**Background**

Patrol, rescue and security teams often need to look over the next ridge or building before they walk there. They carry everything on their backs and have little time to set up. A specialist maker of small unmanned aircraft wants a folding camera quadcopter for them, sold and repaired through its dealers. It is a premium product: performance and repair come before price, but parts must suit steady production.

**Goals**

- Folded, with battery, propellers and antennas in place, it fits a rucksack space of 380 x 300 x 190 mm. It opens by hand, without tools.
- It flies for 45 minutes without payload, at a mean draw of 270 W from a 21.6 V supply.
- Take-off mass is 1.93 kg without payload.
- It can carry a 1 kg payload below, on a separate accessory rail, at up to 3 g.
- The camera looks from 40° above the horizon to 100° below it, and stays level while the aircraft banks by 30°.
- It works by day and night, senses obstacles ahead and its height over ground, and carries lights.
- The user changes the battery by hand. A dealer changes an arm, a propeller or the camera head with hand tools, without opening the body.

**Constraints**

- 3,000 aircraft a year.
- It lands on unprepared ground. A 10 g landing must not break it.
- The camera is a bought day and thermal module: body 30 wide, 39 high and 33 mm deep, with two lenses in front, 54 g.
- The data radio is also given: 51 x 46 x 11.5 mm, 25 g, 5 W.
- The maker has an assembly hall, a machine shop, printers, electronics and flight test benches. Its suppliers offer moulding, casting, forging, sheet metal, extrusion, turned parts, springs, composites, die cutting, circuit boards and finishing.

# The design

**Energy sets the size**

Forty-five minutes at 270 W takes 203 Wh. Twelve 21700 cells of 5 Ah, six in series and two in parallel, give 21.6 V and 216 Wh. Six cells would last 24 minutes at that draw. The twelve weigh 816 g, so everything else has to be light.

Large, slow rotors save the most power. I choose 310 mm propellers. Front and rear rotor axes stand about 344 mm apart, which leaves 34 mm between the discs. I estimate 5.4 N per rotor at 4,500 rpm, and 11 N at 6,500 rpm with 0.21 N m. The structure is sized for 13 N per rotor, so that a fresh battery cannot overload it.

**Where twelve cells go**

In a single layer, twelve cells at 22.5 mm pitch are 270 mm long and would run under the camera. In two layers the pack's case is 175 mm long, 84 wide and 46 high. Its lower 19 mm hang under the belly, and the rest lies in a well in the body.

The aircraft lands on the pack. Legs under the motors would fold with the arms and add mass and width. The price is low ground clearance: on the pack's bare floor, the lamp guards under the nose would clear flat ground by about 6 mm, and the level camera head by about 9 mm as it pitches. So a foot of moulded TPU, 152 mm long, 68 wide and 15 high, is glued under the pack. It raises the two to 21 and 24 mm, and its closed sole lies between the stones and the cells. Its ribs stand under those of the pack's floor. Its toe runs up under the pack's chin, because the centre of mass moves about 24 mm forward while only the rear arms are folded. A foot on the flat of the floor alone would then leave about 10 mm to its front edge; this one leaves about 21.

**Folding 310 mm propellers beside the body**

Arms that fold down under the body would meet the pack and the payload. These swing 125° in plan: the rear pair forward first, then the front pair rearward outside them. Each arm is 189 mm long and cranked upward, and the rear pivots stand 7 mm higher. The pivots also lean by 2.4°, so an arm climbs 189 x sin 125° x sin 2.4° = 6.5 mm as it folds. Both blades of a propeller fold back along their arm.

The rotors lean 2.6° round their arms, in alternate directions. At hover this adds 5.4 N x sin 2.6° x 0.287 m = 0.07 N m to each rotor's 0.1 N m of yaw torque.

**A lock without play**

Thrust bends the hinge with 13 N x 0.189 m = 2.5 N m. The pivot's 7 mm spigot sees 73 MPa from that, against a yield of about 205 MPa for 304 stainless steel, and is pressed and riveted into a die-cast A380 bracket. Fatigue at its knurled shoulder is still to be worked out. The arm turns on two flanged polymer bushes.

A sprung pin locks the arm, 12.3 mm from the pivot. Rotor torque of 0.25 N m and the sideways part of thrust, 13 N x sin 5° x 0.189 m = 0.21 N m, both push toward folding. The pin takes 0.46 / 0.0123 = 37 N, or 3 MPa on the notch. A tapered pin would close the play, but load could lift it. Mine has a parallel 4 mm nose in a 4.4 mm notch. The arm opens 2° too far, against a rubber buffer, so the pin can drop. The buffer then presses the arm back onto it.

The bracket is screwed from below, and a heel reaches 10.5 mm behind its screws. With 13 N acting 97 mm outboard of the screws, the heel presses with 120 N. The rotor also lies far to one side, so the screw nearest to it alone is pulled with about 140 N.

**Closing a body that the battery cuts open**

The well opens the lower shell from chest to tail, so the shell alone would spread. A die-cast frame plate bridges the well and also carries the boards. At full thrust the rear arms bend it with 13 N x 0.185 m = 2.4 N m. A spar 10 mm high and at least 2 thick, taken alone, sees 72 MPa.

The shells are PA6-GF30 with 1.4 mm walls and meet at one level seam. Carbon laminate would be stiffer, but it would screen the film antennas and need separate bosses and ribs. Moulding gives these in one shot.

**Keeping the camera steady and its view open**

Two prongs reach forward on either side of the head. A cradle hangs from two silicone dampers at the prong tips and rests on two behind the head, 77 mm apart fore and aft, with the pitch axis between them. The rear dampers alone would leave the pitch axis 64 mm ahead of its support. The prong tips also hold the obstacle cameras, 127 mm apart.

Roll and pitch are driven directly by hollow-shaft motors rated at 0.03 N m. The head's middle lies 9 mm beside the roll axis; at about 85 g that is 0.0075 N m, before the pitch motor on the other side balances part of it. Stop lugs meet 4° beyond each range, so the leads through the shafts cannot wind up.

**Changing the pack by hand**

Rails on the pack run on the belly's edges. Ramps lead it in, and guide posts align the contacts. Two sprung acetal latches bite 2.4 mm into the well's walls and are pinched 3.2 mm to release. The pack can travel 1.6 mm past them, and foam bumpers push it back. Play under the roof is 0.45 mm, so landing loads pass through the case.

**Processes at 3,000 a year**

This volume pays for moulds. Arms, blades, hubs and shells are glass-filled nylon; arms, blades and brackets need two hands. A straight tube could not follow the arm's crank, and would need a joint at each end. A moulded arm includes motor cup, hinge and wire channel. The pack's case and cell holders are flame-retardant PC-ABS. Frame, brackets and gimbal link are die-cast, with draft, and drilled afterwards. The heat sink is sawn from extrusion, and films and foams are die-cut.

**Heat and wires**

A blower draws air through the belly and sends it through the 7 W computer's fins, then over the power board and radio to the tail. Each motor's lead runs inside its arm to a plug on the bracket. Four drivers, limited to 10 A each, share the power board. Motors, cells, cameras, radio, computer, fan, connectors and bushes are bought.

**Assembly and repair**

The obstacle cameras and lamps go into the lower shell first, then the frame, the computer, its cooling parts, the other boards and the top cover. Arm modules, each with its bracket and motor, are pushed into their pockets, plug in by themselves and are screwed from below. The camera head docks under the cradle with two screws. One 2 mm hex key changes an arm or the head; a whole propeller needs a 1.5 mm key.

**Check against the brief**

- Folded size: met, at about 335 x 260 mm and 170 + 15 = 185 mm high, in a space of 380 x 300 x 190 mm. The mast and the pack's foot set the height.
- Opening by hand: met, with one knob to pull at each arm.
- Supply: met, 21.6 V.
- Endurance and draw: to be tested. Hover takes 4 x 0.103 N m x 471 rad/s = 194 W at the shafts. At an assumed 85 % efficiency, plus about 20 W of electronics, that is 250 W at 2.2 kg. The stronger rotors that the payload needs will add mass, and at 2.2 x ((270 - 20) x 0.85 / 194)^(2/3) = 2.34 kg the draw reaches 270 W. At 270 W the cells last 48 minutes, with hardly any reserve after 45; a landing reserve needs cells of higher capacity.
- Mass: missed. Cells and motors alone take 816 + 244 = 1,060 g, and I estimate 2.25 kg in all, with 34 g for the foot. Over a quarter of the rest, 320 g, would have to go, so I ask the buyer: may it weigh 2.34 kg, the most that the draw allows? That leaves 2.34 - 2.25 = 0.09 kg for the stronger rotors and their supply; whether they fit into it is still to be checked.
- Payload: missed. Two rear inserts are sized for 15 N each, and the rail also hooks into the belly. Total thrust is only 44 / 31.9 = 1.4 times the loaded weight. Twice is usual, so at 2.34 kg plus payload each rotor must give 2 x 3.34 x 9.81 / 4 = 16.4 N. That draws 4 x 0.21 N m x 681 rad/s x (16.4 / 11)^1.5 / (0.85 x 21.6 V) = 57 A, so the cells and all that is sized for 13 N or 40 A must follow, at a cost in mass. Which motors, propellers and cells can do this is still to be worked out. So is the rail, which must also serve as the landing foot, and let the pack's own foot slide out above it.
- Camera: met, 45° up, 120° down and 35° of roll either way, where 40°, 100° and 30° are asked.
- Night work, obstacle and height sensing: cameras, rangefinder and lights are fitted; their range is to be tested.
- Battery change and dealer repairs: met, with two latches to pinch, and with all screws for arm, propeller and head reached from outside by the two keys.
- Unprepared ground: to be tested. The foot leaves 6 + 15 = 21 mm under the nose; higher stones still reach the lamp guards. Clearance and sole are to be tried on rough ground.
- 10 g landing: to be tested, arms included.
- Cost: not costed.

Two more weak spots remain. The centre of mass lies an estimated 13 mm behind the rotors' middle, so the rear pair carries about 54 % of the weight. The arms must move aft by rather more than that, as their own mass takes the centre along, or the stronger rotors be sized for that share. And the cooling path is open, so the aircraft is not sealed against rain. Wet boards could bring it down on someone, so all four are to be lacquered once their wires are soldered, with sockets, terminals and barometer masked; the lacquer isn't in the model yet. They must still be flown wet in a test.

**Open points**

- The model below still lacks the stronger rotors with their supply, the payload's rail and the boards' lacquer. All three hold up its release, and so do the fatigue of the arms' pivots and the flight in the wet.
- The mass waits for the buyer's answer, and for a sum of what the stronger rotors and their supply add.

design.py (build123d, millimetres) builds the pieces and their assembly, and ends with product, the parts list, where each made piece names the folder of its shop programs. Its other words: bodies: what moves as one, the first standing still; joins: how the copies of a body hold; joints: a tree, each at 0 in the pose drawn; stops: copies that meet at the end of a range; springs: their two ends; cables: drawn only; order: each copy with the way it comes from, and how far; show: about six seconds of the product at work; bends: pressed aside as the other moves; yearly: how many are made in a year; spec: the ratings, loads, sizes and flows of such a product; drives: what moves each axis; tools: tool points with their payload; balances: it walks, flies, swims or balances. Part 1 of 5:

FILE: design.py
"""Folding camera quadcopter. x is the aircraft's left, the nose points to -y, and heights count from the battery's floor. LIFT sets it all on the landing foot."""

from functools import cache
from math import cos, radians, sin, tan

from build123d import *


# ---------------------------------------------------------------- sizes: body
WALL = 1.4
DRAFT, CORE_DRAFT, EDGE_R = 1.5, 0.7, 1.8
BELLY, SEAM, SHOULDER_TOP, HOOD_TOP, CROWN = 19, 37, 57, 74, 76  # one level seam
NOSE, HOOD_FRONT, CHEST_FRONT, BAY_BACK, CROWN_Y, TAIL = -162, -87, -93, -70, 30, 150
PRONG_IN, PRONG_OUT, HUMP_HALF, WAIST_HALF, BAY_HALF, SPINE_HALF = 51, 78, 52, 56.5, 38.5, 27
HOOD_WALL, SPINE_SLOPE = 2.4, 5
PRONG_SLOPE, CHIN_SLOPE = 6.3, 23.5  # top and underside of a prong
PRONG_TOP, CHIN = 46.8, 26  # their heights at the nose
WINDOW_X, WINDOW_W, WINDOW_H = 63.5, 18.4, 9
LAMP_X, LAMP_Y, LAMP_D, LAMP_SINK, LAMP_RING = 66, -127, 17, 1.5, (19.6, 0.6)  # LAMP_RING: across, and proud of the chin
RAIL_RECESS, RECESS_DEPTH = [(53, -149), (63, -149), (64.5, -122), (53, -99)], 2  # in the top of a prong, beside the cradle's rail
RIM_W, RIM_H, RIM_END = 1.2, 1.5, (52, -91)  # a rim runs round the recess, from the prong's cap to the hood
LIGHT_X, LIGHT_Y, LIGHT_FLOOR, LED_X = 75, (-109, -93), 42, 79
DOOR_Y, DOOR_Z, DOOR_W, DOOR_H = 25, 40, 40, 16
DOOR_T, DOOR_LIP, DOOR_X = 2, 0.9, WAIST_HALF - 1.8  # DOOR_X: its inner face
STRAP_Z, STRAP_END, KEEPER_Y = (33.8, 36.8), 56, 47  # the door's strap slides through a keeper until its barb meets it
PORT_X, PORT_HALF, PORT_FOOT, PORT_TONGUE = (45.8, 50.5, 53.5), 15, 33, 1.5  # back, face and USB mouth; the well's wall holds it by a tongue at each end
VENTS, VENT_Y, VENT_TOP = [(-18, -9), (-7.6, 7.6), (9, 18)], (-66.5, -58.5), 24
CHIMNEY_HALF, LEAD_NOTCH = VENTS[-1][1], (-55.5, -48, 36.5)  # the belly's vents feed the fan alone; the battery's leads cross its side
OUTLET = (50.2, 58, -41, -28)
PAYLOAD_INSERT = (56.7, 102.6, 24)  # the optional rail hooks into both outlets, and is screwed to two M3 inserts
SHELL_SCREWS = [(58.3, -138.5), (73, -138.5), (54.5, -85), (56.7, 93)]
FRAME_BOLT, SOCKET_SCREW_Y = (28.6, -48.7), -45.7
TUBE_D, SINK_D, SINK_FLOOR, BOSS_D, SCREW_HOLE = 7.6, 5.2, 2, 6.2, 2.9  # for M2.5
M3_TUBE, M3_SINK, M3_HOLE, SOCKET_SINK = 8.6, 6.2, 3.4, 8.4
RIBS = [(82.5, -115, 0), (WAIST_HALF, 1.5, 0), (61, 120, 29), (PRONG_IN, -112, 180)]  # place and heading
CAP_SCREW, CAP_PEG, CAP_SEAT = (69, -156), (61.5, -156), 48.6
MAST_Y, MAST_D, COLLAR_D, COLLAR_H, MAST_H, STUD_D = 70.5, 20, 25, 46, 97, 10
MAST_PAD_D, MAST_ROOF, TAIL_VENT = 34, 2.8, (28, 54)  # the roof under the mast; half width and top of the cooling air's outlet
MAST_FOOT, MAST_TAIL = (26.5, 1.2), (24, 7, 3.5)  # the foot, across and thick; its tail's reach, width and height
MAST_PEG = (3, 2.4)  # under the tail: it clocks the compass

# ---------------------------------------------------------------- sizes: arms, along u from the pivot, v across, w up
FRONT_PIVOT, FRONT_HEADING = (89, -48, 32), -41
REAR_PIVOT, REAR_HEADING, REAR_RISE = (78.5, 64, 39), 35, 0.8
HINGE_LEAN = 2.4  # round the open arm: an arm climbs as it folds, and a rear one passes over the front one
ARM_L, OPEN, FOLD, TILT = 189, 66, 125, 5  # OPEN: between an arm and the normal of its bracket; a rotor leans by TILT less HINGE_LEAN
ARM_ROWS = [(6.5, 8.75, 0, 10, 20), (9, 8.75, 0, 10, 20), (14, 8.6, 2.4, 10, 20), (72, 7, 30, 35.5, 46.4), (77, 6.9, 31.4, 37, 47.6),
            (83, 6.8, 32, 38, 48), (158, 6.5, 33.2, 41, 48), (162, 6.9, 34.5, 41, 47.8), (165, 7.9, 35.5, 41, 47.6), (168, 9.8, 36.7, 41, 47.4),
            (171, 12.6, 36.7, 41, 47.3), (173, 14.2, 36.7, 41, 47.3)]  # u, half width, bottom, parting, top
ARM_WALL, ARM_BEVEL, COVER_T, COVER_END, NECK_L, TONGUE_R = 1.7, 1.6, 1.2, 165, 6, 6.7  # the neck twists into the leaning cup; the cover's tongue lies under the pivot
ROOT_TOP, ROOT_MID, KNUCKLE_D, KNUCKLE_FOOT = 20, 10, 15, 7
CHEEK_U, CHEEK_IN = 1.4, 7.2
PIVOT_D, SPIGOT_D, SPIGOT_TIGHT, PIVOT_BOSS, END_PLAY = 8, 7, 0.06, (11, 1), 0.2
BUSH_D, BUSH_L, FLANGE_D, FLANGE_T, ROOT_GAP = 10, 5, 14, 1, 0.2  # a flanged plain bearing 8 x 10 x 6
SECTOR_R, SECTOR_T, LOCK_R, LOCK_AT, LOCK_BITE, LOCK_LIFT = 14, 3, 12.3, 75, 3, 3.4
LOCK_NOSE_D, LOCK_D, LOCK_STEM_D, LOCK_BOSS_D, LOCK_COLLAR, SPRING_SEAT = 4, 5, 2.5, 8.4, 3.5, 22.5
NOTCH_D, NOTCH_MOUTH, OVERSWING = 4.4, 3.6, 2  # the nose is parallel, so no load lifts it; the arm opens so many degrees too far, to let it drop
BUFFER, BUFFER_AT, BUFFER_SQUEEZE = (6, 3), (12.5, 14), 0.5  # its u and w; it presses the open arm onto the pin, the way the rotor's loads do
KNOB_D, KNOB_H, KNOB_CHAMFER = 12, 4, 0.6
FACE_N, PLATE_N, PLATE_T, POCKET_R = -10.5, (-12.3, -8.5), (-19.5, 18.5), 14.6  # bracket: n out of the body, t along its side
BRACKET_FOOT, LUG_R, LUG_T, EAR_H = -2, 7.2, 5, 8
EAR_N, EAR_TS, EAR_D, PLUG_T = -20.5, (-16, -3.4, 12), 6.8, 4.3
HEEL_N, HEEL_T, HEEL_W = -31, EAR_TS[1], 3  # thrust presses the heel onto the shell's ribs with 120 N, and pulls one screw with 140 N
PLUG_N, PLUG_SIDE, PLUG_H = (-33.5, -24.5, -15.6), 2.6, 11.5  # back of the arm's socket, mating face, back of the plug; MR30 size, on edge
PLUG_LUG, RELIEF_R = (-19.6, -17.6, 1.5), 2  # front, back and height of the lug on the plug; the round in the roof of the plug's way
SWELL_N, SWELL_R, SWELL_TOP = -3.5, 16, (17, 21)  # the bracket's wall swells round the plug's way and the heel, and runs out under the cover
PLUG_FLANGE, PLUG_FLOAT = (2, 3.8), 0.2  # thickness and half width; the socket floats in its seat
LUG_UNDER = ROOT_TOP + ROOT_GAP
LUG_TOP = LUG_UNDER + LUG_T
KNUCKLE_TOP, PIVOT_TOP = LUG_UNDER - FLANGE_T, LUG_TOP + PIVOT_BOSS[1]

# ---------------------------------------------------------------- sizes: motor and propeller, z from the motor's seat
SEAT_W, CUP_D, CUP_BORE, CUP_RIM, CUP_FLOOR, PAD_D, PAD_FOOT, CUP_DRAFT = 41, 44.4, 39, 6.5, -2, 29, -4.5, 6
GROOVE_R, GROOVE_END, MOTOR_BASE_D = (13.8, 17), 64, 23  # the groove round the pad ends at this angle from the arm's tip
MOTOR_PCD, MOTOR_SINK, SHAFT_D, BELL_D, BELL_Z, BELL_TOP = 16, -2.5, 4, 38, (6, 15.5), 21.5
STATOR_D, STATOR_Z, SLOTS, POLES, SPOKES = 33, (6.5, 14.5), 12, 14, 10
FLUX_WALL, FLUX_REBATE, AIR_GAP, POLE_GAP = 1.25, (0.6, 1), 0.25, 3.2  # FLUX_REBATE: lip and depth
HUB_D, HUB_DISC, HUB_BAR, HUB_POST, HUB_SCREW_R, PLATE_H = 21, 2.5, 4.6, 9.8, 7.3, 2.8
BLADE_PIVOT, ROOT_D, ROOT_T, WASHER_T, PIN_D, BLADE_SWING = 10.5, 10, 4, 0.5, 4, 95
BLADE_Z = BELL_TOP + HUB_BAR + WASHER_T + ROOT_T / 2
BLADE_ROWS = [(BLADE_PIVOT, 5, 5, 0, 4, 4), (17, 5, 5, 0, 4, 4), (21, 5.6, 6.2, 9, 3.4, 2), (26, 6.6, 9, 18, 2.9, 1), (35, 8, 16, 22, 2.5, 0.8),
              (60, 8.6, 14.2, 20, 2.2, 0.8), (100, 7.6, 11.5, 14.5, 1.8, 0.8), (150, 6, 8, 10.5, 1.3, 0.8), (153.5, 5.1, 7.5, 10.5, 1.2, 0.8),
              (155, 3, 5.6, 10.5, 1.1, 0.8)]  # radius, lead, trail, pitch angle, thickness, edge land
CAMBER, CONING = 0.035, 0.8  # a rotor lifts about 5.4 N at 4,500 rpm, and 11 N at 6,500 rpm with 0.21 N m
ROTOR_POSE = [50, -55, -61, -130]

# ---------------------------------------------------------------- sizes: gimbal
GIMBAL_Z, PITCH_Y, ROLL_RANGE, PITCH_RANGE = 46.5, -145, (-35, 35), (-45, 120)
STOP_ARC, OVERRUN = 16, 4  # degrees: lugs meet this far beyond each range, so that the harness cannot wind up
HEAD_X, HEAD_W, HEAD_H, HEAD_FACET, HEAD_WALL = -9, 38, 53, 4.5, 1.3
FACE_Y, BROW_Y, SPLIT_Y, HEAD_BACK = -173, -159, (-125, -137), -118  # SPLIT_Y: the seam on the right and on the left
FACE_W, FACE_H, FACE_Z, BEZEL_T = 27, 46, 44.5, 1.2
THERMAL_Z, VISIBLE_Z, CAMERA_W, CAMERA_H, CAMERA_Y = 54, 31.5, 30, 39, (-160, -127)
SIDE_SCREW_Y, SIDE_SCREW_Z, BACK_SCREW_Z = -131.5, 15, 23
GYRO = (12, 12, 2)  # on the back of the camera
CHEEK_X, BOSS_X, DRUM_X, DRUM_D, CAP_H = (10.1, 12.3), 16.5, (19, 28.5), 30, 3
SERVO_D, SERVO_H, SERVO_BASE_PCD, SERVO_TOP_PCD, SERVO_BORE = 26, 12, 18, 13, 4
PITCH_SEAT, ROLL_SEAT, LINK_T, LINK_H = 26.5, -93, 2.5, 16
MOUNT_HALF, MOUNT_Z, MOUNT_Y, MOUNT_SCREW = 20, (27, 45), (-96, -72), (15.4, -76)
MOUNT_PEG, PEG_D, PEG_H, PEG_HOLE = (18.2, -81.4), 2.4, 3, 2.7  # two pilots enter the cradle before the plug meets its socket
CRADLE_T, DAMPER_L, DAMPER_NECK, DAMPER_LEAN = 2, 8, 4.5, 35
FRONT_DAMPER, REAR_DAMPER = (46, -158, 49), (36.5, -81, SEAM)

# ---------------------------------------------------------------- sizes: battery, its inside
PACK_HALF, PACK_Y, PACK_WAIST, PACK_SEAM, PACK_TOP, PACK_WALL = 42, (-34, 141), 18.4, 29.4, 46, 1.2
PACK_DRAFT, BILGE_R, ROOF_R = 0.8, 7, 2.6
SKIRT_END, GLUE_GAP = 116, 0.1  # the lid's skirts lap the base's sides by 9 mm, from the rails up
PACK_CHIN, FLARE_Y, FLARE_X = (11.5, 6), (78, 117), 49
CELL_D, CELL_L, CELL_PITCH, CELL_RISE, FIRST_CELL, CELL_ROWS = 21.4, 70.4, 22.5, 19.5, (-17.5, 13.2), 6  # 21700 cells
HOLDER_X, HOLDER_T, STRIP_T, STRIP_MARGIN, STRIP_R = 30, 3, 0.3, 5, 1.5
MAIN_TAB, SENSE_TAB = 23, (4, 5.5)  # the wires are soldered to tabs clear of the cells: reach from a cell's axis; width and height
FLOOR_RIB_TOP, BARRIER_T, BARRIER_TOP, CELL_RING = 10, 0.25, 39, (11, 20.5, 0.3)  # CELL_RING: bore, outside, thickness
RAIL_X, RAIL_Y, RAIL_T, WELL_HALF, LEDGE_END = 46, (-30, 90), 2, 47.3, 92
RAIL_RAMP, LEDGE_RAMP, PACK_BROW = (20, 4), (14, 0.9), (7, 2.5)  # length and rise of the ramps that lead the pack in
SIDE_PLAY, NOSE_PLAY, ROOF_PLAY = 0.5, 0.4, 0.45  # at its nose the case bears before the contacts do
OVERTRAVEL, BUMPER, BUMPER_GAP, BUMPER_Z = 1.6, (20, 6, 4.5), 3.2, 39  # the pack can go so far past its latches, and the foam pushes it back onto them
LATCH_Y, STEM_W, STEM_Z, PAD_X, PAD_WAIST, LATCH_TRAVEL = 130, 3, (14.2, 29.2), (47.5, 50.5), 21, 3.2
BARB_X, BARB_Y, BARB_Z = 49.8, (120.5, 132), (31.5, 35.5)  # it bites 2.4
SPRING_RIB_X, FLANGE_X, FLANGE_HALF, PEG_W, PEG_Z = 16, 37, 4.6, 3.6, 25
MAGNET, MAGNET_AT, MAGNET_TIGHT = (2, 3), (38.9, 127.4), 0.04  # it tells the battery board that its latch has sprung out; the fit holds it until the lid is on
BMS_Y, BMS_SIZE, PLUG_HALF, PLUG_FOOT, PLUG_DEEP = 121, (80, 38), 15, 21.5, 8.6
KEYPAD, KEYPAD_SLOT = (36, 10, 0.8), (9, 0.7)
FOOT_HALF, FOOT_Y, FOOT_H, FOOT_WALL = 34, (-33, 119), 15, 1.4  # its toe runs up under the pack's chin, so that the aircraft stands while only the rear arms are folded

# ---------------------------------------------------------------- sizes: frame and boards
FRAME_Z, FRAME_T, STANDOFF_L, BOARD_T = 47, 1.4, 5, 1.6
RUNNER_X, RUNNER_DROP, TRACK_H, BAR_H = 30.5, 0.2, 3.8, 2.8  # the pack's roof bears on two runners; a rib stands over each, and a bar joins them
SPAR_Y, SPAR_T, SPAR_H = 98.3, 2, 10  # the spar carries the rear arms' 2.4 N m across the battery's well
FRONT_WING, BAR_SCREW = (46.5, -52), (51.3, -8)
FRAME_SCREWS, SPAR_SCREWS = [FRONT_WING, BAR_SCREW, (51.3, 117)], [(51.3, SPAR_Y), (67, SPAR_Y)]
BOARD_Z = FRAME_Z + STANDOFF_L
BOARD_TOP = BOARD_Z + BOARD_T
CARRIER, POWER, FLIGHT = (36, -65, 14), (37, 17, 95), (23, 21, 61.5)  # half width, from y, to y
SINK_HOLES = [(x, y) for x in (24, -24) for y in (-21, 7)]
FAN_Y, FAN_W, FAN_H, FAN_HOLES = -48, 30, 10, [(12, -60), (-12, -36)]
INTAKE_D, DUCT_WALL = 19.6, 1.2
STACK_Y, STACK_PITCH = 41, 30.5  # the usual flight controller pattern
STACK_HOLES = [(side * STACK_PITCH / 2, FLIGHT[1] + 5 + row * STACK_PITCH) for side in (1, -1) for row in (0, 1)]
POWER_HOLES = [(side * STACK_PITCH / 2, POWER[2] - 5) for side in (1, -1)]
RADIO_Y, RADIO_STANDOFF, RADIO_T = 123.5, 3, 1.2
RADIO_HOLES = [(x, RADIO_Y + y) for x in (22, -22) for y in (-19.5, 19.5)]
SENSOR_CAP, SENSOR_AT, BAROMETER_Y, BAFFLE = (7.6, 12.4, 4.4), (11.9, 41.2), 37.9, (22, 16, 17, 63)  # BAFFLE: half width, from y, to y, lower edge
SPACER_H, MODULE, MODULE_Y, PAD_T, PAD_GAP = 9, (36, 40, 4), -7, 1, 0.8
SINK_L, FINS, FIN_PITCH, FIN_T, FIN_H, SINK_BASE = 36, 10, 4, 1.1, 8, 1.5
FLIGHT_Z = BOARD_TOP + SPACER_H
FIN_ROOT = BOARD_TOP + MODULE[2] + PAD_GAP + SINK_BASE
FAN_Z = FIN_ROOT + FIN_H - FAN_H  # the fan's top is level with the fins' tips
BOARD_HOLE, BOARD_R, WIRE_HOLE, HEAVY_HOLE, TERMINAL_HOLE, COLLAR_HOLE = 2.7, 2, 1.6, 3, 4.3, INTAKE_D + 2 * DUCT_WALL + 0.8

# where the wires meet the boards, in each board's own x and y
TRUNK_X, PHASE_X, PHASE_YS = 40.2, 34.5, ((27, 36, 45), (71, 80, 89))  # power board: the front motors, the rear ones
TERMINALS, TERMINAL_D, TERMINAL_H = [(-25, 53.2), (-25, 62.8)], 7, 1.5  # plus and minus
LUG_RING, LUG_BARREL, LUG_L, LUG_SHEET = 7.2, 5.6, 13, 1  # a ring lug M3 for 12 AWG
POWER_SOCKETS = {"flight": (0, 72), "carrier": (31, 58), "pack": (-31, 20.2)}
CARRIER_SOCKETS = {"left lamp": (32, -59.5), "left light": (32, -53), "right lamp": (-32, -59.5), "right light": (-32, -53), "rangefinder": (-24, -59), "fan": (-22, -49),
                   "port": (32, -2), "power": (32, 9), "flight": (-32, 7), "radio": (-32, -6)}
CAMERA_SOCKETS = {"left camera": (11, -29.6), "video": (0, -29.6), "right camera": (-11, -29.6)}  # right before the computer module, so that the fast lanes are short
VIDEO_L, CAMERA_L, SOCKET_W, SOCKET_H = 11.8, 5.8, 2.6, 1  # sockets of 44 and 14 poles
CAMERA_PLUG_H, CONTACT_PINCH, PLUG_PAD = 2.1, 0.03, (29, 4, 1.5)  # the duct's deck squeezes the pad by a third
FLIGHT_SOCKETS = {"gimbal": (0, FLIGHT[1]), "power": (0, FLIGHT[2]), "mast": (FLIGHT[0], STACK_Y), "carrier": (-FLIGHT[0], STACK_Y)}
LANE_X = 37.3  # in the pack the wires run beside the cells, and straight into the battery board
BMS_PADS = {"B+": (-LANE_X, 12.5), "P+": (LANE_X, 5.5), "B-": (-LANE_X, -7), "P-": (LANE_X, -8)}
SENSE_PADS = [(36.8, -17.3), (-36.8, -17.3), (36.8, -14.6), (-36.8, -14.6), (36.8, -11.9)]
DATA_PADS, THERMISTOR_PADS, KEYPAD_SOCKET = [(-38.4, v) for v in (1.8, 4.5, 7.2)], [(-1.4, 15.5), (1.4, 15.5)], (0, -12.5)
LATCH_SENSOR = (34.8, 0.7)  # opposite the magnet's lower pole, while the latch is pressed in


# ---------------------------------------------------------------- shapes that many pieces use
def slope(angle):
    return tan(radians(angle))


def polar(r, angle):
    return r * cos(radians(angle)), r * sin(radians(angle))


def both(points):
    """Each point, then its twin on the right side."""
    return [(side * p[0], *p[1:]) for p in points for side in (1, -1)]


def closed(half):
    """A whole outline from its left half."""
    return half + [(-x, y) for x, y in reversed(half)]


def rect(x0, x1, y0, y1):
    (x0, x1), (y0, y1) = sorted((x0, x1)), sorted((y0, y1))
    return [(x0, y0), (x1, y0), (x1, y1), (x0, y1)]


def inset(outline, by):
    """An outline moved inward, with sharp corners."""
    points = [Vector(*p) for p in outline]
    turn = 1 if sum(a.cross(b).Z for a, b in zip(points, points[1:] + points[:1])) > 0 else -1
    normals = [Vector(0, 0, turn).cross(b - a).normalized() for a, b in zip(points, points[1:] + points[:1])]
    return [tuple(p + (a + b) * (by / (1 + a.dot(b))))[:2] for p, a, b in zip(points, normals[-1:] + normals, normals)]


def skinned(rings):
    """A solid through polygons of equal corner count."""
    rings = [[Vector(*p) for p in ring] for ring in rings]
    faces = [Face(Wire.make_polygon(ring)) for ring in (rings[0], rings[-1])]
    for low, high in zip(rings, rings[1:]):
        for a, b, c, d in zip(low, low[1:] + low[:1], high[1:] + high[:1], high):
            flat = abs((b - a).cross(d - a).normalized().dot(c - a)) < 1e-8
            faces.append(Face(Wire.make_polygon([a, b, c, d])) if flat else Face.make_surface_from_curves(Edge.make_line(a, b), Edge.make_line(d, c)))
    return Solid(Shell(faces))


def prism(outline, z0, z1, lean=0.0):
    """An outline at z0, drawn to z1 and narrowing by the draft angle on its way."""
    return skinned([[(*p, z0) for p in outline], [(*p, z1) for p in inset(outline, abs(z1 - z0) * slope(lean))]])


def block(x0, x1, y0, y1, z0, z1, lean=0.0):
    return prism(rect(x0, x1, y0, y1), z0, z1, lean)


def rod(x, y, d, z0, z1, lean=0.0):
    """A round boss or hole of diameter d at z0, narrowing toward z1 by the draft angle."""
    length, start = abs(z1 - z0), Plane((x, y, z0), z_dir=(0, 0, z1 - z0))
    return Solid.make_cone(d / 2, d / 2 - length * slope(lean), length, start) if lean else Solid.make_cylinder(d / 2, length, start)


def joined(*solids):
    return solids[0].fuse(*solids[1:]).clean()


def mirrored(shape, about=Plane.YZ):
    return shape.mirror(about)


def cell(inside, facets, wall=0.0):
    """A faceted block round the point inside. Each facet is three points; wall moves all facets inward."""
    solid = Solid.make_box(400, 500, 200, Plane((-200, -250, -50)))
    for a, b, c in ([Vector(*p) for p in facet] for facet in facets):
        normal = (b - a).cross(c - a).normalized()
        normal *= 1 if normal.dot(a - Vector(*inside)) > 0 else -1
        solid = solid.split(Plane(a - normal * wall, z_dir=normal), keep=Keep.BOTTOM)
    return solid


def soft_cell(inside, facets, wall):
    """The same with rounded edges, if it is the skin."""
    return cell(inside, facets, wall) if wall else cell(inside, facets, EDGE_R).offset_3d([], EDGE_R, kind=Kind.ARC)


def walls(outline, z=SEAM, lean=DRAFT):
    """The facets of an outline that is widest at height z, and leans in above and below."""
    inner = inset(outline, 10 * slope(lean))
    return [((*a, z), (*b, z), (*c, z + way)) for a, b, c in zip(outline, outline[1:] + outline[:1], inner) for way in (10, -10)]


def across(a, b):
    """A facet that runs across the aircraft through two (y, z) points."""
    return (0, *a), (1, *a), (0, *b)


def paired(*facets):
    return [[(side * x, y, z) for x, y, z in facet] for facet in facets for side in (1, -1)]


def turned(profile):
    """A piece revolved about z from (radius, z) corners."""
    with BuildPart() as piece:
        with BuildSketch(Plane.XZ):
            Polygon(*profile, align=None)
        revolve(axis=Axis.Z)
    return piece.part


def other_hand(shape, about=Plane.XZ):
    with BuildPart() as piece:
        add(mirror(shape, about=about, mode=Mode.PRIVATE))
    return piece.part


def spot(place, x=0, y=0, z=0):
    return tuple((place * Pos(x, y, z)).position)


def way(place, x=0, y=0, z=1):
    return tuple((place * Pos(x, y, z)).position - place.position)


ON_END = (Align.CENTER, Align.CENTER, Align.MIN)
FLIP = Rot(180, 0, 0)
LIFT = Pos(0, 0, FOOT_H)  # from the battery's floor to the ground
TO_X, TO_Y = Rot(0, 90, 0), Rot(-90, 0, 0)  # these turn z into +x and +y

# ---------------------------------------------------------------- places
HANDS = [-1, 1, 1, -1]  # front left, front right, rear left, rear right; 1: its rotor turns counter-clockwise
HEADINGS = [FRONT_HEADING, 180 - FRONT_HEADING, REAR_HEADING, 180 - REAR_HEADING]
POCKETS = [Pos(*pivot) * Rot(0, 0, heading - hand * OPEN) for pivot, heading, hand in zip(both([FRONT_PIVOT, REAR_PIVOT]), HEADINGS, HANDS)]
EAR = Pos(EAR_N, 0, BRACKET_FOOT)
BRACKETS = [pocket * EAR * Rot(0, 0, hand * OPEN) * Rot(-hand * HINGE_LEAN, -rise, 0) * Rot(0, 0, -hand * OPEN) * EAR.inverse()
            for pocket, hand, rise in zip(POCKETS, HANDS, (0, 0, REAR_RISE, REAR_RISE))]
ARMS = [bracket * Rot(0, 0, hand * OPEN) for bracket, hand in zip(BRACKETS, HANDS)]
SEAT = Pos(ARM_L, 0, SEAT_W) * Rot(TILT, 0, 0)
MOTORS = [arm * Pos(ARM_L, 0, SEAT_W) * Rot(hand * TILT, 0, 0) for arm, hand in zip(ARMS, HANDS)]
ROTORS = [motor * Rot(0, 0, pose - heading) for motor, heading, pose in zip(MOTORS, HEADINGS, ROTOR_POSE)]
BLADES = [rotor * Rot(0, 0, turn) * Pos(BLADE_PIVOT, 0, BLADE_Z) for rotor in ROTORS for turn in (0, 180)]
LOCK = polar(LOCK_R, OPEN + LOCK_AT)
LOCKS = [bracket * Pos(LOCK[0], hand * LOCK[1], 0) for bracket, hand in zip(BRACKETS, HANDS)]
MAST = Pos(0, MAST_Y, CROWN - (MAST_Y - CROWN_Y) * slope(SPINE_SLOPE)) * Rot(-SPINE_SLOPE, 0, 0)
LAMPS = [Pos(x, y, CHIN - (y - NOSE) * slope(CHIN_SLOPE)) * Rot(-CHIN_SLOPE, 0, 0) for x, y in both([(LAMP_X, LAMP_Y)])]
DAMPERS = ([Pos(x, y, z) * Rot(0, DAMPER_LEAN * x / abs(x), 0) for x, y, z in both([FRONT_DAMPER])] + [Pos(*p) for p in both([REAR_DAMPER])])
PITCH_MOTOR = Pos(PITCH_SEAT, PITCH_Y, GIMBAL_Z) * Rot(0, -90, 0) * Rot(0, 0, -90)
ROLL_MOTOR = Pos(0, ROLL_SEAT, GIMBAL_Z) * Rot(90, 0, 0) * Rot(0, 0, 90)
ARM_PLUGS = [bracket * Pos(0, hand * PLUG_T, BRACKET_FOOT) for bracket, hand in zip(BRACKETS, HANDS)]
THIRDS = (0, 120, 240)
# each bracket screw: its place, how far under the bracket its head bears, and its length
BRACKET_SCREWS = [(bracket * Pos(EAR_N, hand * t, BRACKET_FOOT), *((3.5, 10) if k < 2 else (12, 18)))
                  for k, (bracket, hand) in enumerate(zip(BRACKETS, HANDS)) for t in (EAR_TS[::2] if k < 2 else EAR_TS)]
CELLS = [(FIRST_CELL[0] + (row + layer / 2) * CELL_PITCH, FIRST_CELL[1] + layer * CELL_RISE) for row in range(CELL_ROWS) for layer in (0, 1)]


# ---------------------------------------------------------------- the body's skin
def side_at(bracket, t):
    """A point of the body's side, t along it from the middle of that bracket."""
    return spot(POCKETS[bracket], FACE_N, t)[:2]


SHOULDER, WAIST_FRONT = side_at(0, -20.5), side_at(0, 57)
WAIST_REAR, HIP = side_at(2, -30), side_at(2, 21)
FLOOR = across((0, BELLY), (1, BELLY))
PRONG_ROOF = across((NOSE, PRONG_TOP), (NOSE + 1, PRONG_TOP + slope(PRONG_SLOPE)))
PRONG_EDGE = ((PRONG_OUT, NOSE + 2.5, 43), (87.5, -71, 51), (82.5, -71, SHOULDER_TOP))
BILGE = ((88, -70, 29), (57, 0, 27), (78, -124, 14))
HUMP_ROOF = [across((HOOD_FRONT, HOOD_TOP), (CROWN_Y, CROWN)), *paired(((35, HOOD_FRONT, HOOD_TOP), (35, CROWN_Y, CROWN), (50, HOOD_FRONT, 61)))]
SPINE_ROOF = across((CROWN_Y, CROWN), (CROWN_Y + 1, CROWN - slope(SPINE_SLOPE)))
PRONG = [(PRONG_IN, NOSE + 2), (PRONG_IN + 2, NOSE), (PRONG_OUT - 2.5, NOSE), (PRONG_OUT, NOSE + 2.5), SHOULDER, side_at(0, -12), (PRONG_IN, -66)]
STERN = [(50, 141), (33, TAIL)]


def bay(wall=0.0, z0=0, z1=90, lean=CORE_DRAFT):
    """The room for the gimbal, in plan."""
    outline = inset(closed([(50, -120), (50, CHEST_FRONT - 0.5), (BAY_HALF, BAY_BACK)]), -wall)
    return prism(inset(outline, (z0 - SEAM) * slope(lean)), z0, z1, lean)


@cache
def hull(wall=0.0):
    """The body as one solid; with wall, the room inside it."""
    prong = soft_cell((65, -120, SEAM), [*walls(PRONG), PRONG_ROOF, PRONG_EDGE, BILGE,
                                         across((NOSE, 40.5), (NOSE + 2.5, PRONG_TOP)),
                                         ((PRONG_IN, NOSE, 41), (PRONG_IN, -95, 45), (57, NOSE, PRONG_TOP)),  # makes way for the cradle
                                         across((NOSE, CHIN), (NOSE + 1, CHIN - slope(CHIN_SLOPE))),
                                         ((PRONG_OUT, NOSE, CHIN + 2), (PRONG_OUT - 3, NOSE, CHIN), (81.5, -127, 14.5)),
                                         ((PRONG_IN, NOSE, CHIN + 2.5), (PRONG_IN + 3, NOSE, CHIN), (PRONG_IN, -127, 13.5)),
                                         ((PRONG_IN, -124, 14.5), (PRONG_IN, -90, 21), (58, -118, 7.5)),
                                         across((-117, 6.5), (-76, 20))], wall)
    chest = soft_cell((0, -50, SEAM), [*walls(closed([(80, CHEST_FRONT), SHOULDER, WAIST_FRONT])), FLOOR, PRONG_ROOF, *paired(BILGE, PRONG_EDGE),
                                       across((0, SHOULDER_TOP), (1, SHOULDER_TOP)), across((-34, SHOULDER_TOP), (0, 47))], wall)
    hump = soft_cell((0, -30, 55), [*walls(closed([(HUMP_HALF, CHEST_FRONT + 0.5), (HUMP_HALF, 45)]), lean=3), across((0, 30), (1, 30)), *HUMP_ROOF, SPINE_ROOF,
                                    *paired(((0, HOOD_FRONT - 4, HOOD_TOP), (35, HOOD_FRONT, HOOD_TOP), (48, CHEST_FRONT + 1, 54)),
                                            ((35, 20, CROWN), (52, 14, 55), (30, 45, 60)))], wall)
    waist = soft_cell((0, 20, SEAM), [*walls(closed([(WAIST_HALF, -20), (WAIST_HALF, 70)])), FLOOR, across((0, 62.5), (1, 62.5)),
                                      *paired(((WAIST_HALF, 0, 51), (WAIST_HALF, 50, 55), (44, 50, 62.5)),
                                              ((WAIST_HALF, 0, 28.5), (WAIST_HALF, 50, 28.5), (51, 0, BELLY)))], wall)
    hips = soft_cell((0, 90, SEAM), [*walls(closed([WAIST_REAR, HIP, *STERN])), FLOOR, across((0, 62.5), (1, 62.5)), across((95, 62.5), (TAIL, 59)),
                                     across((110, BELLY), (TAIL, 35)),
                                     *paired(((*WAIST_REAR, 32), (*HIP, 33.5), (51.5, 57, BELLY)), ((*HIP, 32), (*STERN[0], 33), (62, 108, BELLY)),
                                             ((*HIP, 60), (*STERN[0], 56.5), (72, 88, 62.5)), ((*side_at(2, -25), 54.5), (*side_at(2, -11), 62.5), (43, 52, 62.5)))], wall)
    spine = soft_cell((0, 90, 60), [*walls(closed([(40, 0), (40, 110), (32, TAIL)])), across((0, 45), (1, 45)), HUMP_ROOF[0],
                                    SPINE_ROOF, across((TAIL - 3, 66), (TAIL, 62)),
                                    *paired(((SPINE_HALF, 40, 75), (SPINE_HALF, TAIL, 65.5), (35, 45, 60)))], wall)
    middle = joined(chest, hump)
    if wall:
        middle = middle.cut(bay(wall, 0, SEAM), bay(wall, SEAM, 90, -CORE_DRAFT))
    else:
        middle = middle.cut(under_hood())
    return middle.fuse(prong, mirrored(prong), waist, hips, spine, tol=1e-4).clean()


@cache
def under_hood():
    return bay() & cell((0, -80, 40), HUMP_ROOF, HOOD_WALL)


def half_space(z, side):
    return block(-400, 400, -400, 400, z, z + side * 150)


def in_pockets(tool):
    """A tool, drawn for the counter-clockwise bracket, upright at all four brackets."""
    return [pocket * (tool if hand > 0 else mirrored(tool, Plane.XZ)) for pocket, hand in zip(POCKETS, HANDS)]


def under(place, level=0):
    return place * half_space(level, -1)


def counterbore(place, depth, sink=SINK_D, hole=SCREW_HOLE):
    """A screw's sink from below. It stands upright, and its floor leans with the screw."""
    x, y, z = spot(place, z=-depth)
    return joined(rod(x, y, sink, z + 1, 0, -CORE_DRAFT) & under(place, -depth), rod(*spot(place, z=-depth / 2)[:2], hole, z + depth + 0.3, z - 1, -0.6))


def gable(grow=0.0):
    """All that lies under a bracket's sloping shoulders."""
    (t0, t1), shoulder = PLATE_T, (-14, 19.5)
    return cell((0, 0, 0), [across((t0, 14), shoulder), across(shoulder, (-5.5, LUG_TOP)), across((13, LUG_TOP), (t1, 17))], -grow)


def on_both_sides(*tools):
    return [copy for tool in tools for copy in (tool, mirrored(tool))]


def on_chin(x, y, d, low, high, lean):
    """An upright round pad or recess between two planes that follow the underside of a prong."""
    return rod(x, y, d + 2 * 12 * slope(lean), 0, 30, lean) & LAMPS[0] * block(-30, 30, -30, 30, low, high)


# ---------------------------------------------------------------- lower shell
LEDGE = BELLY + WALL
WELL_FRONT = PACK_Y[0] - BUMPER_GAP
HARNESS_HALF, HARNESS_TOP = 4, 53  # the gimbal's harness passes the bay's back wall
CAMERA_SEAT, EYE = SEAM - WINDOW_H + 0.4, (7.5, NOSE + 4.5, NOSE + 14.5)  # half width, front and back of an obstacle camera's body
FINS_AT = [(0, 3.5, 2.5), (90, 4, 3), (180, 2.6, 0), (270, 5, 0)]  # heading, length and rise of the fins that guard each lamp


def hinge_seats():
    """A grid of ribs ties each bracket's tubes into the floor and the side, and carries its heel in a fork. A grooved box holds the arm's socket."""
    back, (flange, wide), play = PLUG_N[0], PLUG_FLANGE, PLUG_FLOAT
    box = joined(block(back - 1.6, HEEL_N + 2, PLUG_T - wide - 1.6, PLUG_T + wide + 1.9, BRACKET_FOOT + 7, -24, -0.6), block(HEEL_N - 0.2, HEEL_N + 1.9, -9, 0, BRACKET_FOOT + 3, -24, -0.6))
    box -= block(back - play, back + flange + play, PLUG_T - wide + 0.8, PLUG_T + wide - 0.8, BRACKET_FOOT + 8, -25, 0.6)
    socket_room = joined(block(back - play, back + flange + play, -wide - play, wide + play, 0, PLUG_H, -3), block(back, PLUG_N[1], -PLUG_SIDE - play, PLUG_SIDE + play, 0, PLUG_H, -3))
    heel_room = block(HEEL_N - 2, EAR_N, -HEEL_W / 2 - 0.1, HEEL_W / 2 + 0.1, 0, 4, -2)
    seats = [seat.cut(plug * socket_room, bracket * Pos(0, hand * HEEL_T, BRACKET_FOOT) * heel_room) for seat, plug, bracket, hand in zip(in_pockets(box), ARM_PLUGS, BRACKETS, HANDS)]
    outlines = [rect(HEEL_N if t == HEEL_T else EAR_N, FACE_N, t - 0.6, t + 0.6) for t in EAR_TS] + [rect(EAR_N - 0.5, EAR_N + 0.5, EAR_TS[0], EAR_TS[-1])]
    grid = joined(*[prism(outline, BRACKET_FOOT + 1.5, -24, -0.6) for outline in outlines])
    return seats + [ribs & under(bracket, BRACKET_FOOT) for ribs, bracket in zip(in_pockets(grid), BRACKETS)]


def eye_pocket():
    """An obstacle camera lies on two ribs, and three walls set its aim."""
    half, front, back = EYE
    pocket = block(-half - 1.2, half + 1.2, NOSE, back + 1.2, CAMERA_SEAT + 3, 12, -0.6) - block(-half - 0.08, half + 0.08, NOSE - 1, back + 0.03, CAMERA_SEAT + 4, 11, 0.6)
    pocket -= block(-half - 0.05, half + 0.05, NOSE - 1, back, CAMERA_SEAT, SEAM, -0.6)
    return Pos(WINDOW_X, 0) * joined(pocket, *[block(x - 0.6, x + 0.6, NOSE, back + 0.5, CAMERA_SEAT, 13, -0.6) for x in (-5, 5)])


def chimney():
    """Two walls from the bay to the well, up to the frame plate."""
    x0, x1 = CHIMNEY_HALF + 0.3, CHIMNEY_HALF + 1.4
    wall = block(x0, x1, BAY_BACK + 0.7, WELL_FRONT - 0.5, FRAME_Z, BELLY, -0.6) - block(0, 30, -80, BAY_BACK + WALL + 0.4, SEAM, 60, -0.6)
    return [wall, mirrored(wall).cut(block(-30, 0, *LEAD_NOTCH, 60, -1), block(-30, 0, -80, BAY_BACK + 4.2, 40, 60, -1))]


def web(a, b, top, thick=1.1, foot=10):
    """An upright rib between two places."""
    run = Vector(*b) - Vector(*a)
    return Plane((*a[:2], 0), x_dir=run) * block(0, run.length, -thick / 2, thick / 2, top, foot, -0.6)


def arm_bulkheads():
    """They lead each arm's moment from its bracket's screws and heel into the frame, which is the top chord across the body."""
    front, rear = (spot(POCKETS[k], EAR_N, HANDS[k] * EAR_TS[-1])[:2] for k in (0, 2))
    (inner, outer), tube, corner = SPAR_SCREWS, SHELL_SCREWS[-1], (WELL_HALF + 0.7, WELL_FRONT - 0.7)
    behind_heel, behind_ear, at_bay, aft = (spot(POCKETS[0], n, -t)[:2] for n, t in ((HEEL_N - 2.5, -3), (EAR_N - 4.2, EAR_TS[-1]), (-54, EAR_TS[-1]), (EAR_N, EAR_TS[0])))
    under_front = under(BRACKETS[0], BRACKET_FOOT)
    return [web(front, FRONT_WING, SEAM, 2) & under_front, web(aft, FRONT_WING, SEAM) & under_front, web(behind_heel, FRONT_WING, FRAME_Z, 2),
            web(FRONT_WING, corner, FRAME_Z), web(behind_ear, at_bay, SEAM),
            web((corner[0], SPAR_Y), outer, FRAME_Z), web(outer, (80, SPAR_Y), SEAM), web(rear, outer, SEAM - 0.5), web(rear, tube, SEAM - 0.5),
            web(tube, inner, SEAM - 0.5, 4), web(tube, PAYLOAD_INSERT[:2], PAYLOAD_INSERT[2] + 7.5, 4)]


def lower_shell_fittings():
    """Tubes, ribs and walls inside the lower shell."""
    well = closed([(WELL_HALF + WALL - 0.2, WELL_FRONT - WALL + 0.2), (WELL_HALF + WALL - 0.2, TAIL)])
    parts = [prism(well, FRAME_Z, BELLY - 10, -0.6) - block(-60, 60, BARB_Y[0] + 1, 160, SEAM, 60, -1),
             block(VENTS[0][0] - WALL, VENTS[-1][1] + WALL, BAY_BACK + 0.7, VENT_Y[1] + WALL, VENT_TOP, BELLY, -1)]
    parts += [rod(x, y, TUBE_D, SEAM, 0, -CORE_DRAFT) for x, y in both(SHELL_SCREWS)]
    parts += [rod(x, y, TUBE_D, FRAME_Z, BELLY, -CORE_DRAFT) for x, y in both([FRAME_BOLT])]
    parts += [rod(x, y, BOSS_D, FRAME_Z, BELLY, -CORE_DRAFT) for x, y in both(FRAME_SCREWS + SPAR_SCREWS)]
    parts += [rod(*spot(place, z=-depth)[:2], M3_TUBE, spot(place)[2] + 1, 10, -CORE_DRAFT) & under(place) for place, depth, _ in BRACKET_SCREWS]
    parts += [rod(0, SOCKET_SCREW_Y, SOCKET_SINK + 2 * WALL, LEDGE + 2, BELLY, -1), *[rod(x, y, TUBE_D, z + 8, BELLY, -CORE_DRAFT) for x, y, z in both([PAYLOAD_INSERT])]]
    parts += [*chimney(), block(WELL_HALF + 0.6, WAIST_HALF, KEEPER_Y - 0.6, KEEPER_Y + 0.6, SEAM, BELLY, -0.6)]
    x, y, _ = spot(POCKETS[2], EAR_N, EAR_TS[0])  # this tube is joined to the well's wall
    parts += on_both_sides(block(WELL_HALF + 0.6, x, y - 3.5, y + 3.5, SEAM - 0.5, 10, -CORE_DRAFT))
    parts += hinge_seats() + on_both_sides(*arm_bulkheads(), block(WELL_HALF + 0.6, WAIST_HALF, BARB_Y[1] + 0.05, BARB_Y[1] + 1.3, SEAM, BELLY, -0.6))  # the latch's catch
    parts += on_both_sides(on_chin(LAMP_X, LAMP_Y, LAMP_D + 2 * WALL, 0, LAMP_SINK + WALL, 1), eye_pocket(),
                           *[Pos(x, y) * Rot(0, 0, turn) * block(-4.5, 1, -0.6, 0.6, SEAM, 5, -0.6) for x, y, turn in RIBS])
    return joined(*parts) & hull(WALL / 2)


def lower_shell_sinks():
    """Counterbores, vents and recesses, open from below."""
    tools = [counterbore(Pos(x, y, SEAM), SINK_FLOOR) for x, y in both(SHELL_SCREWS)] + [counterbore(Pos(x, y, FRAME_Z), SINK_FLOOR) for x, y in both([FRAME_BOLT])]
    tools += [counterbore(place, depth, M3_SINK, M3_HOLE) for place, depth, _ in BRACKET_SCREWS] + [counterbore(Pos(0, SOCKET_SCREW_Y, LEDGE + 2), 1.8, SOCKET_SINK, M3_HOLE)]
    tools += [joined(rod(x, y, SINK_D, z, 0, -CORE_DRAFT), rod(x, y, 4, z - 1, z + 6.8)) for x, y, z in both([PAYLOAD_INSERT])]
    tools += [block(x0, x1, *VENT_Y, BELLY - 1, VENT_TOP + 1, 1) for x0, x1 in VENTS]
    return tools + on_both_sides(block(*OUTLET, BELLY - 3, BELLY + 6, 1),
                                 joined(on_chin(LAMP_X, LAMP_Y, LAMP_D, -4, LAMP_SINK, 1), rod(LAMP_X, LAMP_Y + 1, 11, 5, 18, 1)))


def lower_shell_openings():
    """The battery's well, and the notches in the rim, open from above."""
    nose, slot, (run, drop) = PACK_HALF + NOSE_PLAY, PACK_HALF + SIDE_PLAY, LEDGE_RAMP
    guide = [(nose, PACK_Y[0] - OVERTRAVEL), (nose, -10), (slot, 5), (slot, LEDGE_END), (WELL_HALF - 0.1, LEDGE_END + run), (WELL_HALF - 0.1, 170)]
    ramp = cell((0, 100, 22), [across((RAIL_Y[1], LEDGE), (RAIL_Y[1] + run, LEDGE - drop))]) & block(0.05 - WELL_HALF, WELL_HALF - 0.05, 80, 108, BELLY, 25, -0.6)
    tools = [prism(closed([(WELL_HALF, WELL_FRONT), (WELL_HALF, 170)]), LEDGE, 60, -0.6), prism(closed(guide), BELLY - 1, 40, -0.6), ramp,
             block(-PLUG_HALF - 0.1, PLUG_HALF + 0.1, WELL_FRONT - 4, WELL_FRONT + 1, LEDGE + 2, 60, -0.6),
             block(PORT_X[0], PORT_X[1], DOOR_Y - PORT_HALF + PORT_TONGUE, DOOR_Y + PORT_HALF - PORT_TONGUE, PORT_FOOT, 60, -0.6),
             block(DOOR_X - DOOR_LIP - 0.25, DOOR_X + 0.25, KEEPER_Y - 1, KEEPER_Y + 1, STRAP_Z[0] - 0.2, SEAM + 1),
             block(WAIST_HALF - 4, WAIST_HALF + 3, DOOR_Y - DOOR_W / 2, DOOR_Y + DOOR_W / 2, DOOR_Z - DOOR_H / 2, SEAM + 1, -0.6)]
    tools += in_pockets(block(FACE_N - 4, 0, PLATE_T[0] - 0.3, PLATE_T[1] + 0.3, BRACKET_FOOT, 10, -1))[:2]
    tools += on_both_sides(block(WINDOW_X - WINDOW_W / 2, WINDOW_X + WINDOW_W / 2, NOSE - 2, NOSE + 1.9, SEAM - WINDOW_H, SEAM + 1, -0.6),
                           block(WELL_HALF - 1, BARB_X + 0.8, BARB_Y[0] + 0.4, BARB_Y[1] + 0.05, BARB_Z[0] - 0.5, 60, -0.6))
    for x, y in both(FRAME_SCREWS + SPAR_SCREWS):
        tools += [joined(rod(x, y, 3.5, FRAME_Z + 1, FRAME_Z - 5), rod(x, y, 3.2, FRAME_Z - 4, 27, 0.6))]
    return tools


def damper_ledge():
    x, y, _ = REAR_DAMPER
    return joined(rod(x, y, 10, SEAM, SEAM - CRADLE_T, 1), Pos(x, y) * Rot(0, 0, 26) * block(0, 8.3, -5, 5, SEAM, SEAM - CRADLE_T, 1)) - rod(x, y, DAMPER_NECK, 30, 40)


def shell_keys():
    """The ribs stand on above the seam, and locate the top cover."""
    keys = [Pos(x, y) * Rot(0, 0, turn) * block(-4.5, 0, -0.6, 0.6, SEAM, SEAM + 2.5, 2) for x, y, turn in RIBS]
    return [key & hull(WALL + 0.1) for key in on_both_sides(*keys)]


def lamp_guard():
    """A ring round the lamp, and four fins that slope away from it."""
    (d, proud), parts = LAMP_RING, []
    for heading, length, rise in FINS_AT:
        fin = Pos(LAMP_X, LAMP_Y) * Rot(0, 0, heading) * block(d / 2 - 0.5, d / 2 + length - 0.8, -0.75, 0.75, 20, 4, 1)
        parts.append(fin & LAMPS[0] * Rot(0, 0, heading) * cell((d / 2, 0, 1), [[(d / 2, v, -1.5) for v in (0, 1)] + [(d / 2 + length, 0, rise)], across((0, 8), (1, 8))]))
    return joined(on_chin(LAMP_X, LAMP_Y, d, -proud, 7, -1), *parts) - hull(WALL / 2)

@cache
def make_lower_shell():
    with BuildPart() as shell:
        add(hull())
        add([hull(WALL), half_space(SEAM, 1)], mode=Mode.SUBTRACT)
        add(lower_shell_fittings())
        add(on_both_sides(damper_ledge()) + shell_keys())
        add(on_both_sides(lamp_guard()))
        add(lower_shell_sinks(), mode=Mode.SUBTRACT)
        add(lower_shell_openings(), mode=Mode.SUBTRACT)
    return shell.part


# ---------------------------------------------------------------- top cover and what sits in it
def light_pocket(grow=0.0, floor=LIGHT_FLOOR, lean=-0.7):
    return prism(inset(rect(LIGHT_X, 95, *LIGHT_Y), -grow), floor, 62, lean)


def rail_recess(grow=0.0):
    floor = Pos(0, NOSE, PRONG_TOP) * Rot(PRONG_SLOPE, 0, 0) * half_space(-RECESS_DEPTH - grow, 1)
    return prism(inset(RAIL_RECESS, -grow), 40, 62, -1) & floor


def recess_rim():
    line = [*RAIL_RECESS[1:3], RIM_END]
    outline = [(x + 0.4, y) for x, y in line] + [(x + 0.6 + RIM_W, y) for x, y in reversed(line)]
    return (prism(outline, LIGHT_FLOOR, 62, 0.6) & Pos(0, NOSE, PRONG_TOP) * Rot(PRONG_SLOPE, 0, 0) * half_space(RIM_H, -1)) - hull(WALL / 2)


def top_cover_ribs():
    """They hold the arms' sockets down in their seats, and close the keeper of the door's strap. A baffle turns the cooling air down, under the flight board."""
    ribs = in_pockets(block(PLUG_N[0] - 1, PLUG_N[0] + PLUG_FLANGE[0], PLUG_T + 2.2, PLUG_T + 3.2, 5, 40, -0.6))
    ribs = [rib - under(place, PLUG_H + PLUG_FLOAT) for rib, place in zip(ribs, ARM_PLUGS)]
    half, y0, y1, edge = BAFFLE
    baffle = block(-half, half, y0, y1, edge, CROWN, -0.6) - block(-1.2, 1.2, y0 - 1, y1 + 1, edge - 1, edge + 3.4, 1)
    return ribs + [baffle, block(DOOR_X - 3, WAIST_HALF, KEEPER_Y - 0.5, KEEPER_Y + 0.5, SEAM, 62, -0.6)]


def top_cover_sinks():
    """Pockets and holes, open from above."""
    (x, y, z), half = spot(MAST, 0, MAST_TAIL[0] - MAST_TAIL[1] / 2), MAST_PEG[0] / 2 + 0.05
    return [rod(*spot(MAST, z=-MAST_ROOF / 2)[:2], STUD_D + 0.4, 68, 80, -0.6), block(x - half, x + half, y - half - 0.5, y + half + 0.3, z - MAST_PEG[1] - 0.4, z + 2, -0.6),
            *on_both_sides(rail_recess()),
            *on_both_sides(joined(light_pocket(), rod(LED_X, sum(LIGHT_Y) / 2, 3.1, LIGHT_FLOOR - 3, LIGHT_FLOOR + 1)),
                           rod(*CAP_SCREW, 3.5, 40, 50), rod(*CAP_PEG, 2.1, 44, 50))]


def top_cover_openings():
    """Notches and insert holes, open from below."""
    pocket = joined(block(PLATE_N[0] - 1.2, 0, PLATE_T[0] - 0.6, PLATE_T[1] + 0.6, -6, 30, 0.6), rod(0, 0, 2 * POCKET_R + 8.2, -6, 30, 0.6) & block(-30, -5, -30, 30, -7, 31))
    pocket = joined(pocket, rod(LOCK[0] - 1.3, LOCK[1] + 0.3, KNOB_D + 1.4, -6, 30, 0.6))  # the cover lifts off past the lock's knob
    pocket &= joined(gable(0.9), block(-30, 30, -13.5, 16, 0, 40, 1))
    tools = in_pockets(pocket) + [block(-WELL_HALF, WELL_HALF, 130, 160, SEAM - 1, FRAME_Z, 1), block(-TAIL_VENT[0], TAIL_VENT[0], 140, 160, SEAM, TAIL_VENT[1], 1),
                                   block(-HARNESS_HALF, HARNESS_HALF, BAY_BACK - 2, BAY_BACK + 4, SEAM - 1, HARNESS_TOP, 1),
                                   block(WAIST_HALF - 4, WAIST_HALF + 3, DOOR_Y - DOOR_W / 2 - 0.1, DOOR_Y + DOOR_W / 2 + 0.1, SEAM - 1, DOOR_Z + DOOR_H / 2, 0.6)]
    room = hull(WALL - 0.2).cut(*on_both_sides(rail_recess(WALL - 0.2)))
    return tools + [joined(rod(x, y, 3.5, SEAM - 1, SEAM + 5), rod(x, y, 3.2, SEAM + 4, 70, 0.6) & room) for x, y in both(SHELL_SCREWS)]


@cache
def make_top_cover():
    with BuildPart() as cover:
        add(hull())
        add([hull(WALL), half_space(SEAM, -1)], mode=Mode.SUBTRACT)
        bosses = [rod(x, y, BOSS_D, SEAM, 70, -CORE_DRAFT) for x, y in both(SHELL_SCREWS)]
        bosses += on_both_sides(rod(*CAP_SCREW, BOSS_D, 42.5, 50, -1), light_pocket(WALL, LIGHT_FLOOR - WALL), rail_recess(WALL))
        x, y, z = spot(MAST, 0, MAST_TAIL[0] - MAST_TAIL[1] / 2)
        bosses += [rod(x, y, 7.4, z - MAST_PEG[1] - 1.6, z, -1), *top_cover_ribs()]
        add([boss & hull(WALL / 2) for boss in bosses] + [MAST * rod(0, 0, MAST_PAD_D, -WALL / 2, -MAST_ROOF, 45)])
        add(on_both_sides(block(CAP_PEG[0] - 3, CAP_SCREW[0] + 4, CAP_SCREW[1] - 3, CAP_SCREW[1] + 3.2, CAP_SEAT, 46.8, -2), recess_rim()))
        add(top_cover_sinks(), mode=Mode.SUBTRACT)
        add(top_cover_openings(), mode=Mode.SUBTRACT)
    return cover.part


def light_room():
    return light_pocket(-1.4, LIGHT_FLOOR - 1, 0.7) & hull(1.2)


@cache
def make_light_lens_left():
    with BuildPart() as lens:
        add(hull() & light_pocket(-0.1, lean=0.7))
        add(light_room(), mode=Mode.SUBTRACT)
    return lens.part


def make_light_lens_right():
    return other_hand(make_light_lens_left(), Plane.YZ)


CAP_W, CAP_FLOOR = 11.4, 52


def under_cap():
    """What lies under a prong cap: its foot is level, and its ear leans with the damper."""
    return joined(block(0, 100, -200, -100, 20, CAP_SEAT), DAMPERS[0] * block(-30, 30, -30, 30, -30, DAMPER_L) & block(0, 56.5, -200, -100, 20, 90, 1))


@cache
def prong_cap_moulding():
    ear = spot(DAMPERS[0], z=DAMPER_L + 1)[:2]
    with BuildPart() as cap:
        with BuildSketch(Plane.XY.offset(CAP_SEAT)) as outline:
            SlotCenterPoint(((ear[0] + CAP_SCREW[0]) / 2, (ear[1] + CAP_SCREW[1]) / 2), CAP_SCREW, CAP_W)
        extrude(amount=16, taper=1)
        split(bisect_by=Plane((CAP_SCREW[0], 0, 54.6), z_dir=(0.28, 0, 1)), keep=Keep.BOTTOM)
        add(under_cap(), mode=Mode.SUBTRACT)
        tray = extrude(offset(outline.sketch, -1.2, mode=Mode.PRIVATE).moved(Pos(0, 0, 16)), amount=CAP_FLOOR - CAP_SEAT - 16, taper=1, mode=Mode.PRIVATE)
        add(tray - DAMPERS[0] * block(-30, 30, -30, 30, -30, DAMPER_L + CRADLE_T), mode=Mode.SUBTRACT)
        add(rod(*CAP_PEG, 2, CAP_SEAT + 1, CAP_SEAT - 1.6))
        add(rod(*CAP_SCREW, SCREW_HOLE, 45, 60), mode=Mode.SUBTRACT)
    return cap.part


def make_prong_cap_left():
    with BuildPart() as cap:
        add(prong_cap_moulding())
        add(DAMPERS[0] * rod(0, 0, DAMPER_NECK, DAMPER_L - 1, DAMPER_L + CRADLE_T + 3), mode=Mode.SUBTRACT)
    return cap.part


def make_prong_cap_right():
    return other_hand(make_prong_cap_left(), Plane.YZ)


@cache
def make_port_door():
    with BuildPart() as door:
        with BuildSketch():
            RectangleRounded(DOOR_W, DOOR_H, 1)
        extrude(amount=DOOR_T)
        with BuildSketch():  # the lip that snaps behind the wall, and the barbed strap
            RectangleRounded(DOOR_W - 4, DOOR_H + 1.2, 1)
            z0, z1 = (z - DOOR_Z for z in STRAP_Z)
            end = STRAP_END - DOOR_Y
            Polygon((0, z0), (end - 2, z0), (end - 2, z0 - 1.6), (end, z0 - 0.6), (end, z1 + 0.6), (end - 2, z1 + 1.6), (end - 2, z1), (0, z1), align=None)
        extrude(amount=-DOOR_LIP)
        with BuildSketch(Plane.XY.offset(DOOR_T)):  # finger tab
            with Locations((0, 2 - DOOR_H / 2)):
                RectangleRounded(12, 4, 1)
        extrude(amount=1.8, taper=8)
    return door.part


COLLAR_BORE, COLLAR_LIP, COLLAR_CHAMFER, LIP_BORE = 22.5, 1.5, 0.5, MAST_D + 0.1


def make_mast_collar():
    r, bore, lip = COLLAR_D / 2, COLLAR_BORE / 2, LIP_BORE / 2
    return turned([(bore + 0.3, 0), (r, 0), (r, COLLAR_H - COLLAR_CHAMFER), (r - COLLAR_CHAMFER, COLLAR_H), (lip, COLLAR_H),
                   (lip, COLLAR_H - COLLAR_LIP), (bore, COLLAR_H - COLLAR_LIP), (bore, 0.3)])


# ---------------------------------------------------------------- frame, cooling and boards
STANDOFFS = SINK_HOLES + FAN_HOLES + STACK_HOLES + POWER_HOLES
FRAME_SIDE = WELL_HALF + WALL
FRAME_OUTLINE = closed([(20, -68), (23, -65), (33.5, -65), (35.5, -63), (35.5, -44), (37.5, -42), (39.8, -42), (41.8, -44), (41.8, -54), (44, -56.2), (49, -56.2), (50.7, -54),
                        (50.7, -42), (FRAME_SIDE, -37), (FRAME_SIDE, -15), (54.6, -12), (54.6, -4), (FRAME_SIDE, -1), (FRAME_SIDE, 92), (52.5, 97), (67, 97), (67, 101),
                        (54.8, 110), (54.8, 121), (45, 138), (30, 146.5)])
FRAME_WINDOWS = [(0, -22.5, 39, 16), (0, 9, 39, 22), (0, 41, 50, 22), (0, 73.5, 50, 25),
                 *both([(38.5, -24, 10, 19), (38.5, 20, 10, 42), (38.5, 66, 10, 40), (38.5, 118, 10, 24), (23, 124, 7, 28), (23, -57, 7, 8)])]
WINDOW_R, STANDOFF_D, CAST_DRAFT = 3, 5, 2
BOLT_BOSS, BAR_WIDTH = (7, 4), 8  # across and high


def frame_bosses():
    """Place and height of each tapped boss."""
    return [(*p, STANDOFF_L) for p in STANDOFFS] + [(*p, RADIO_STANDOFF) for p in RADIO_HOLES] + [(*p, BOLT_BOSS[1]) for p in both([FRAME_BOLT])]
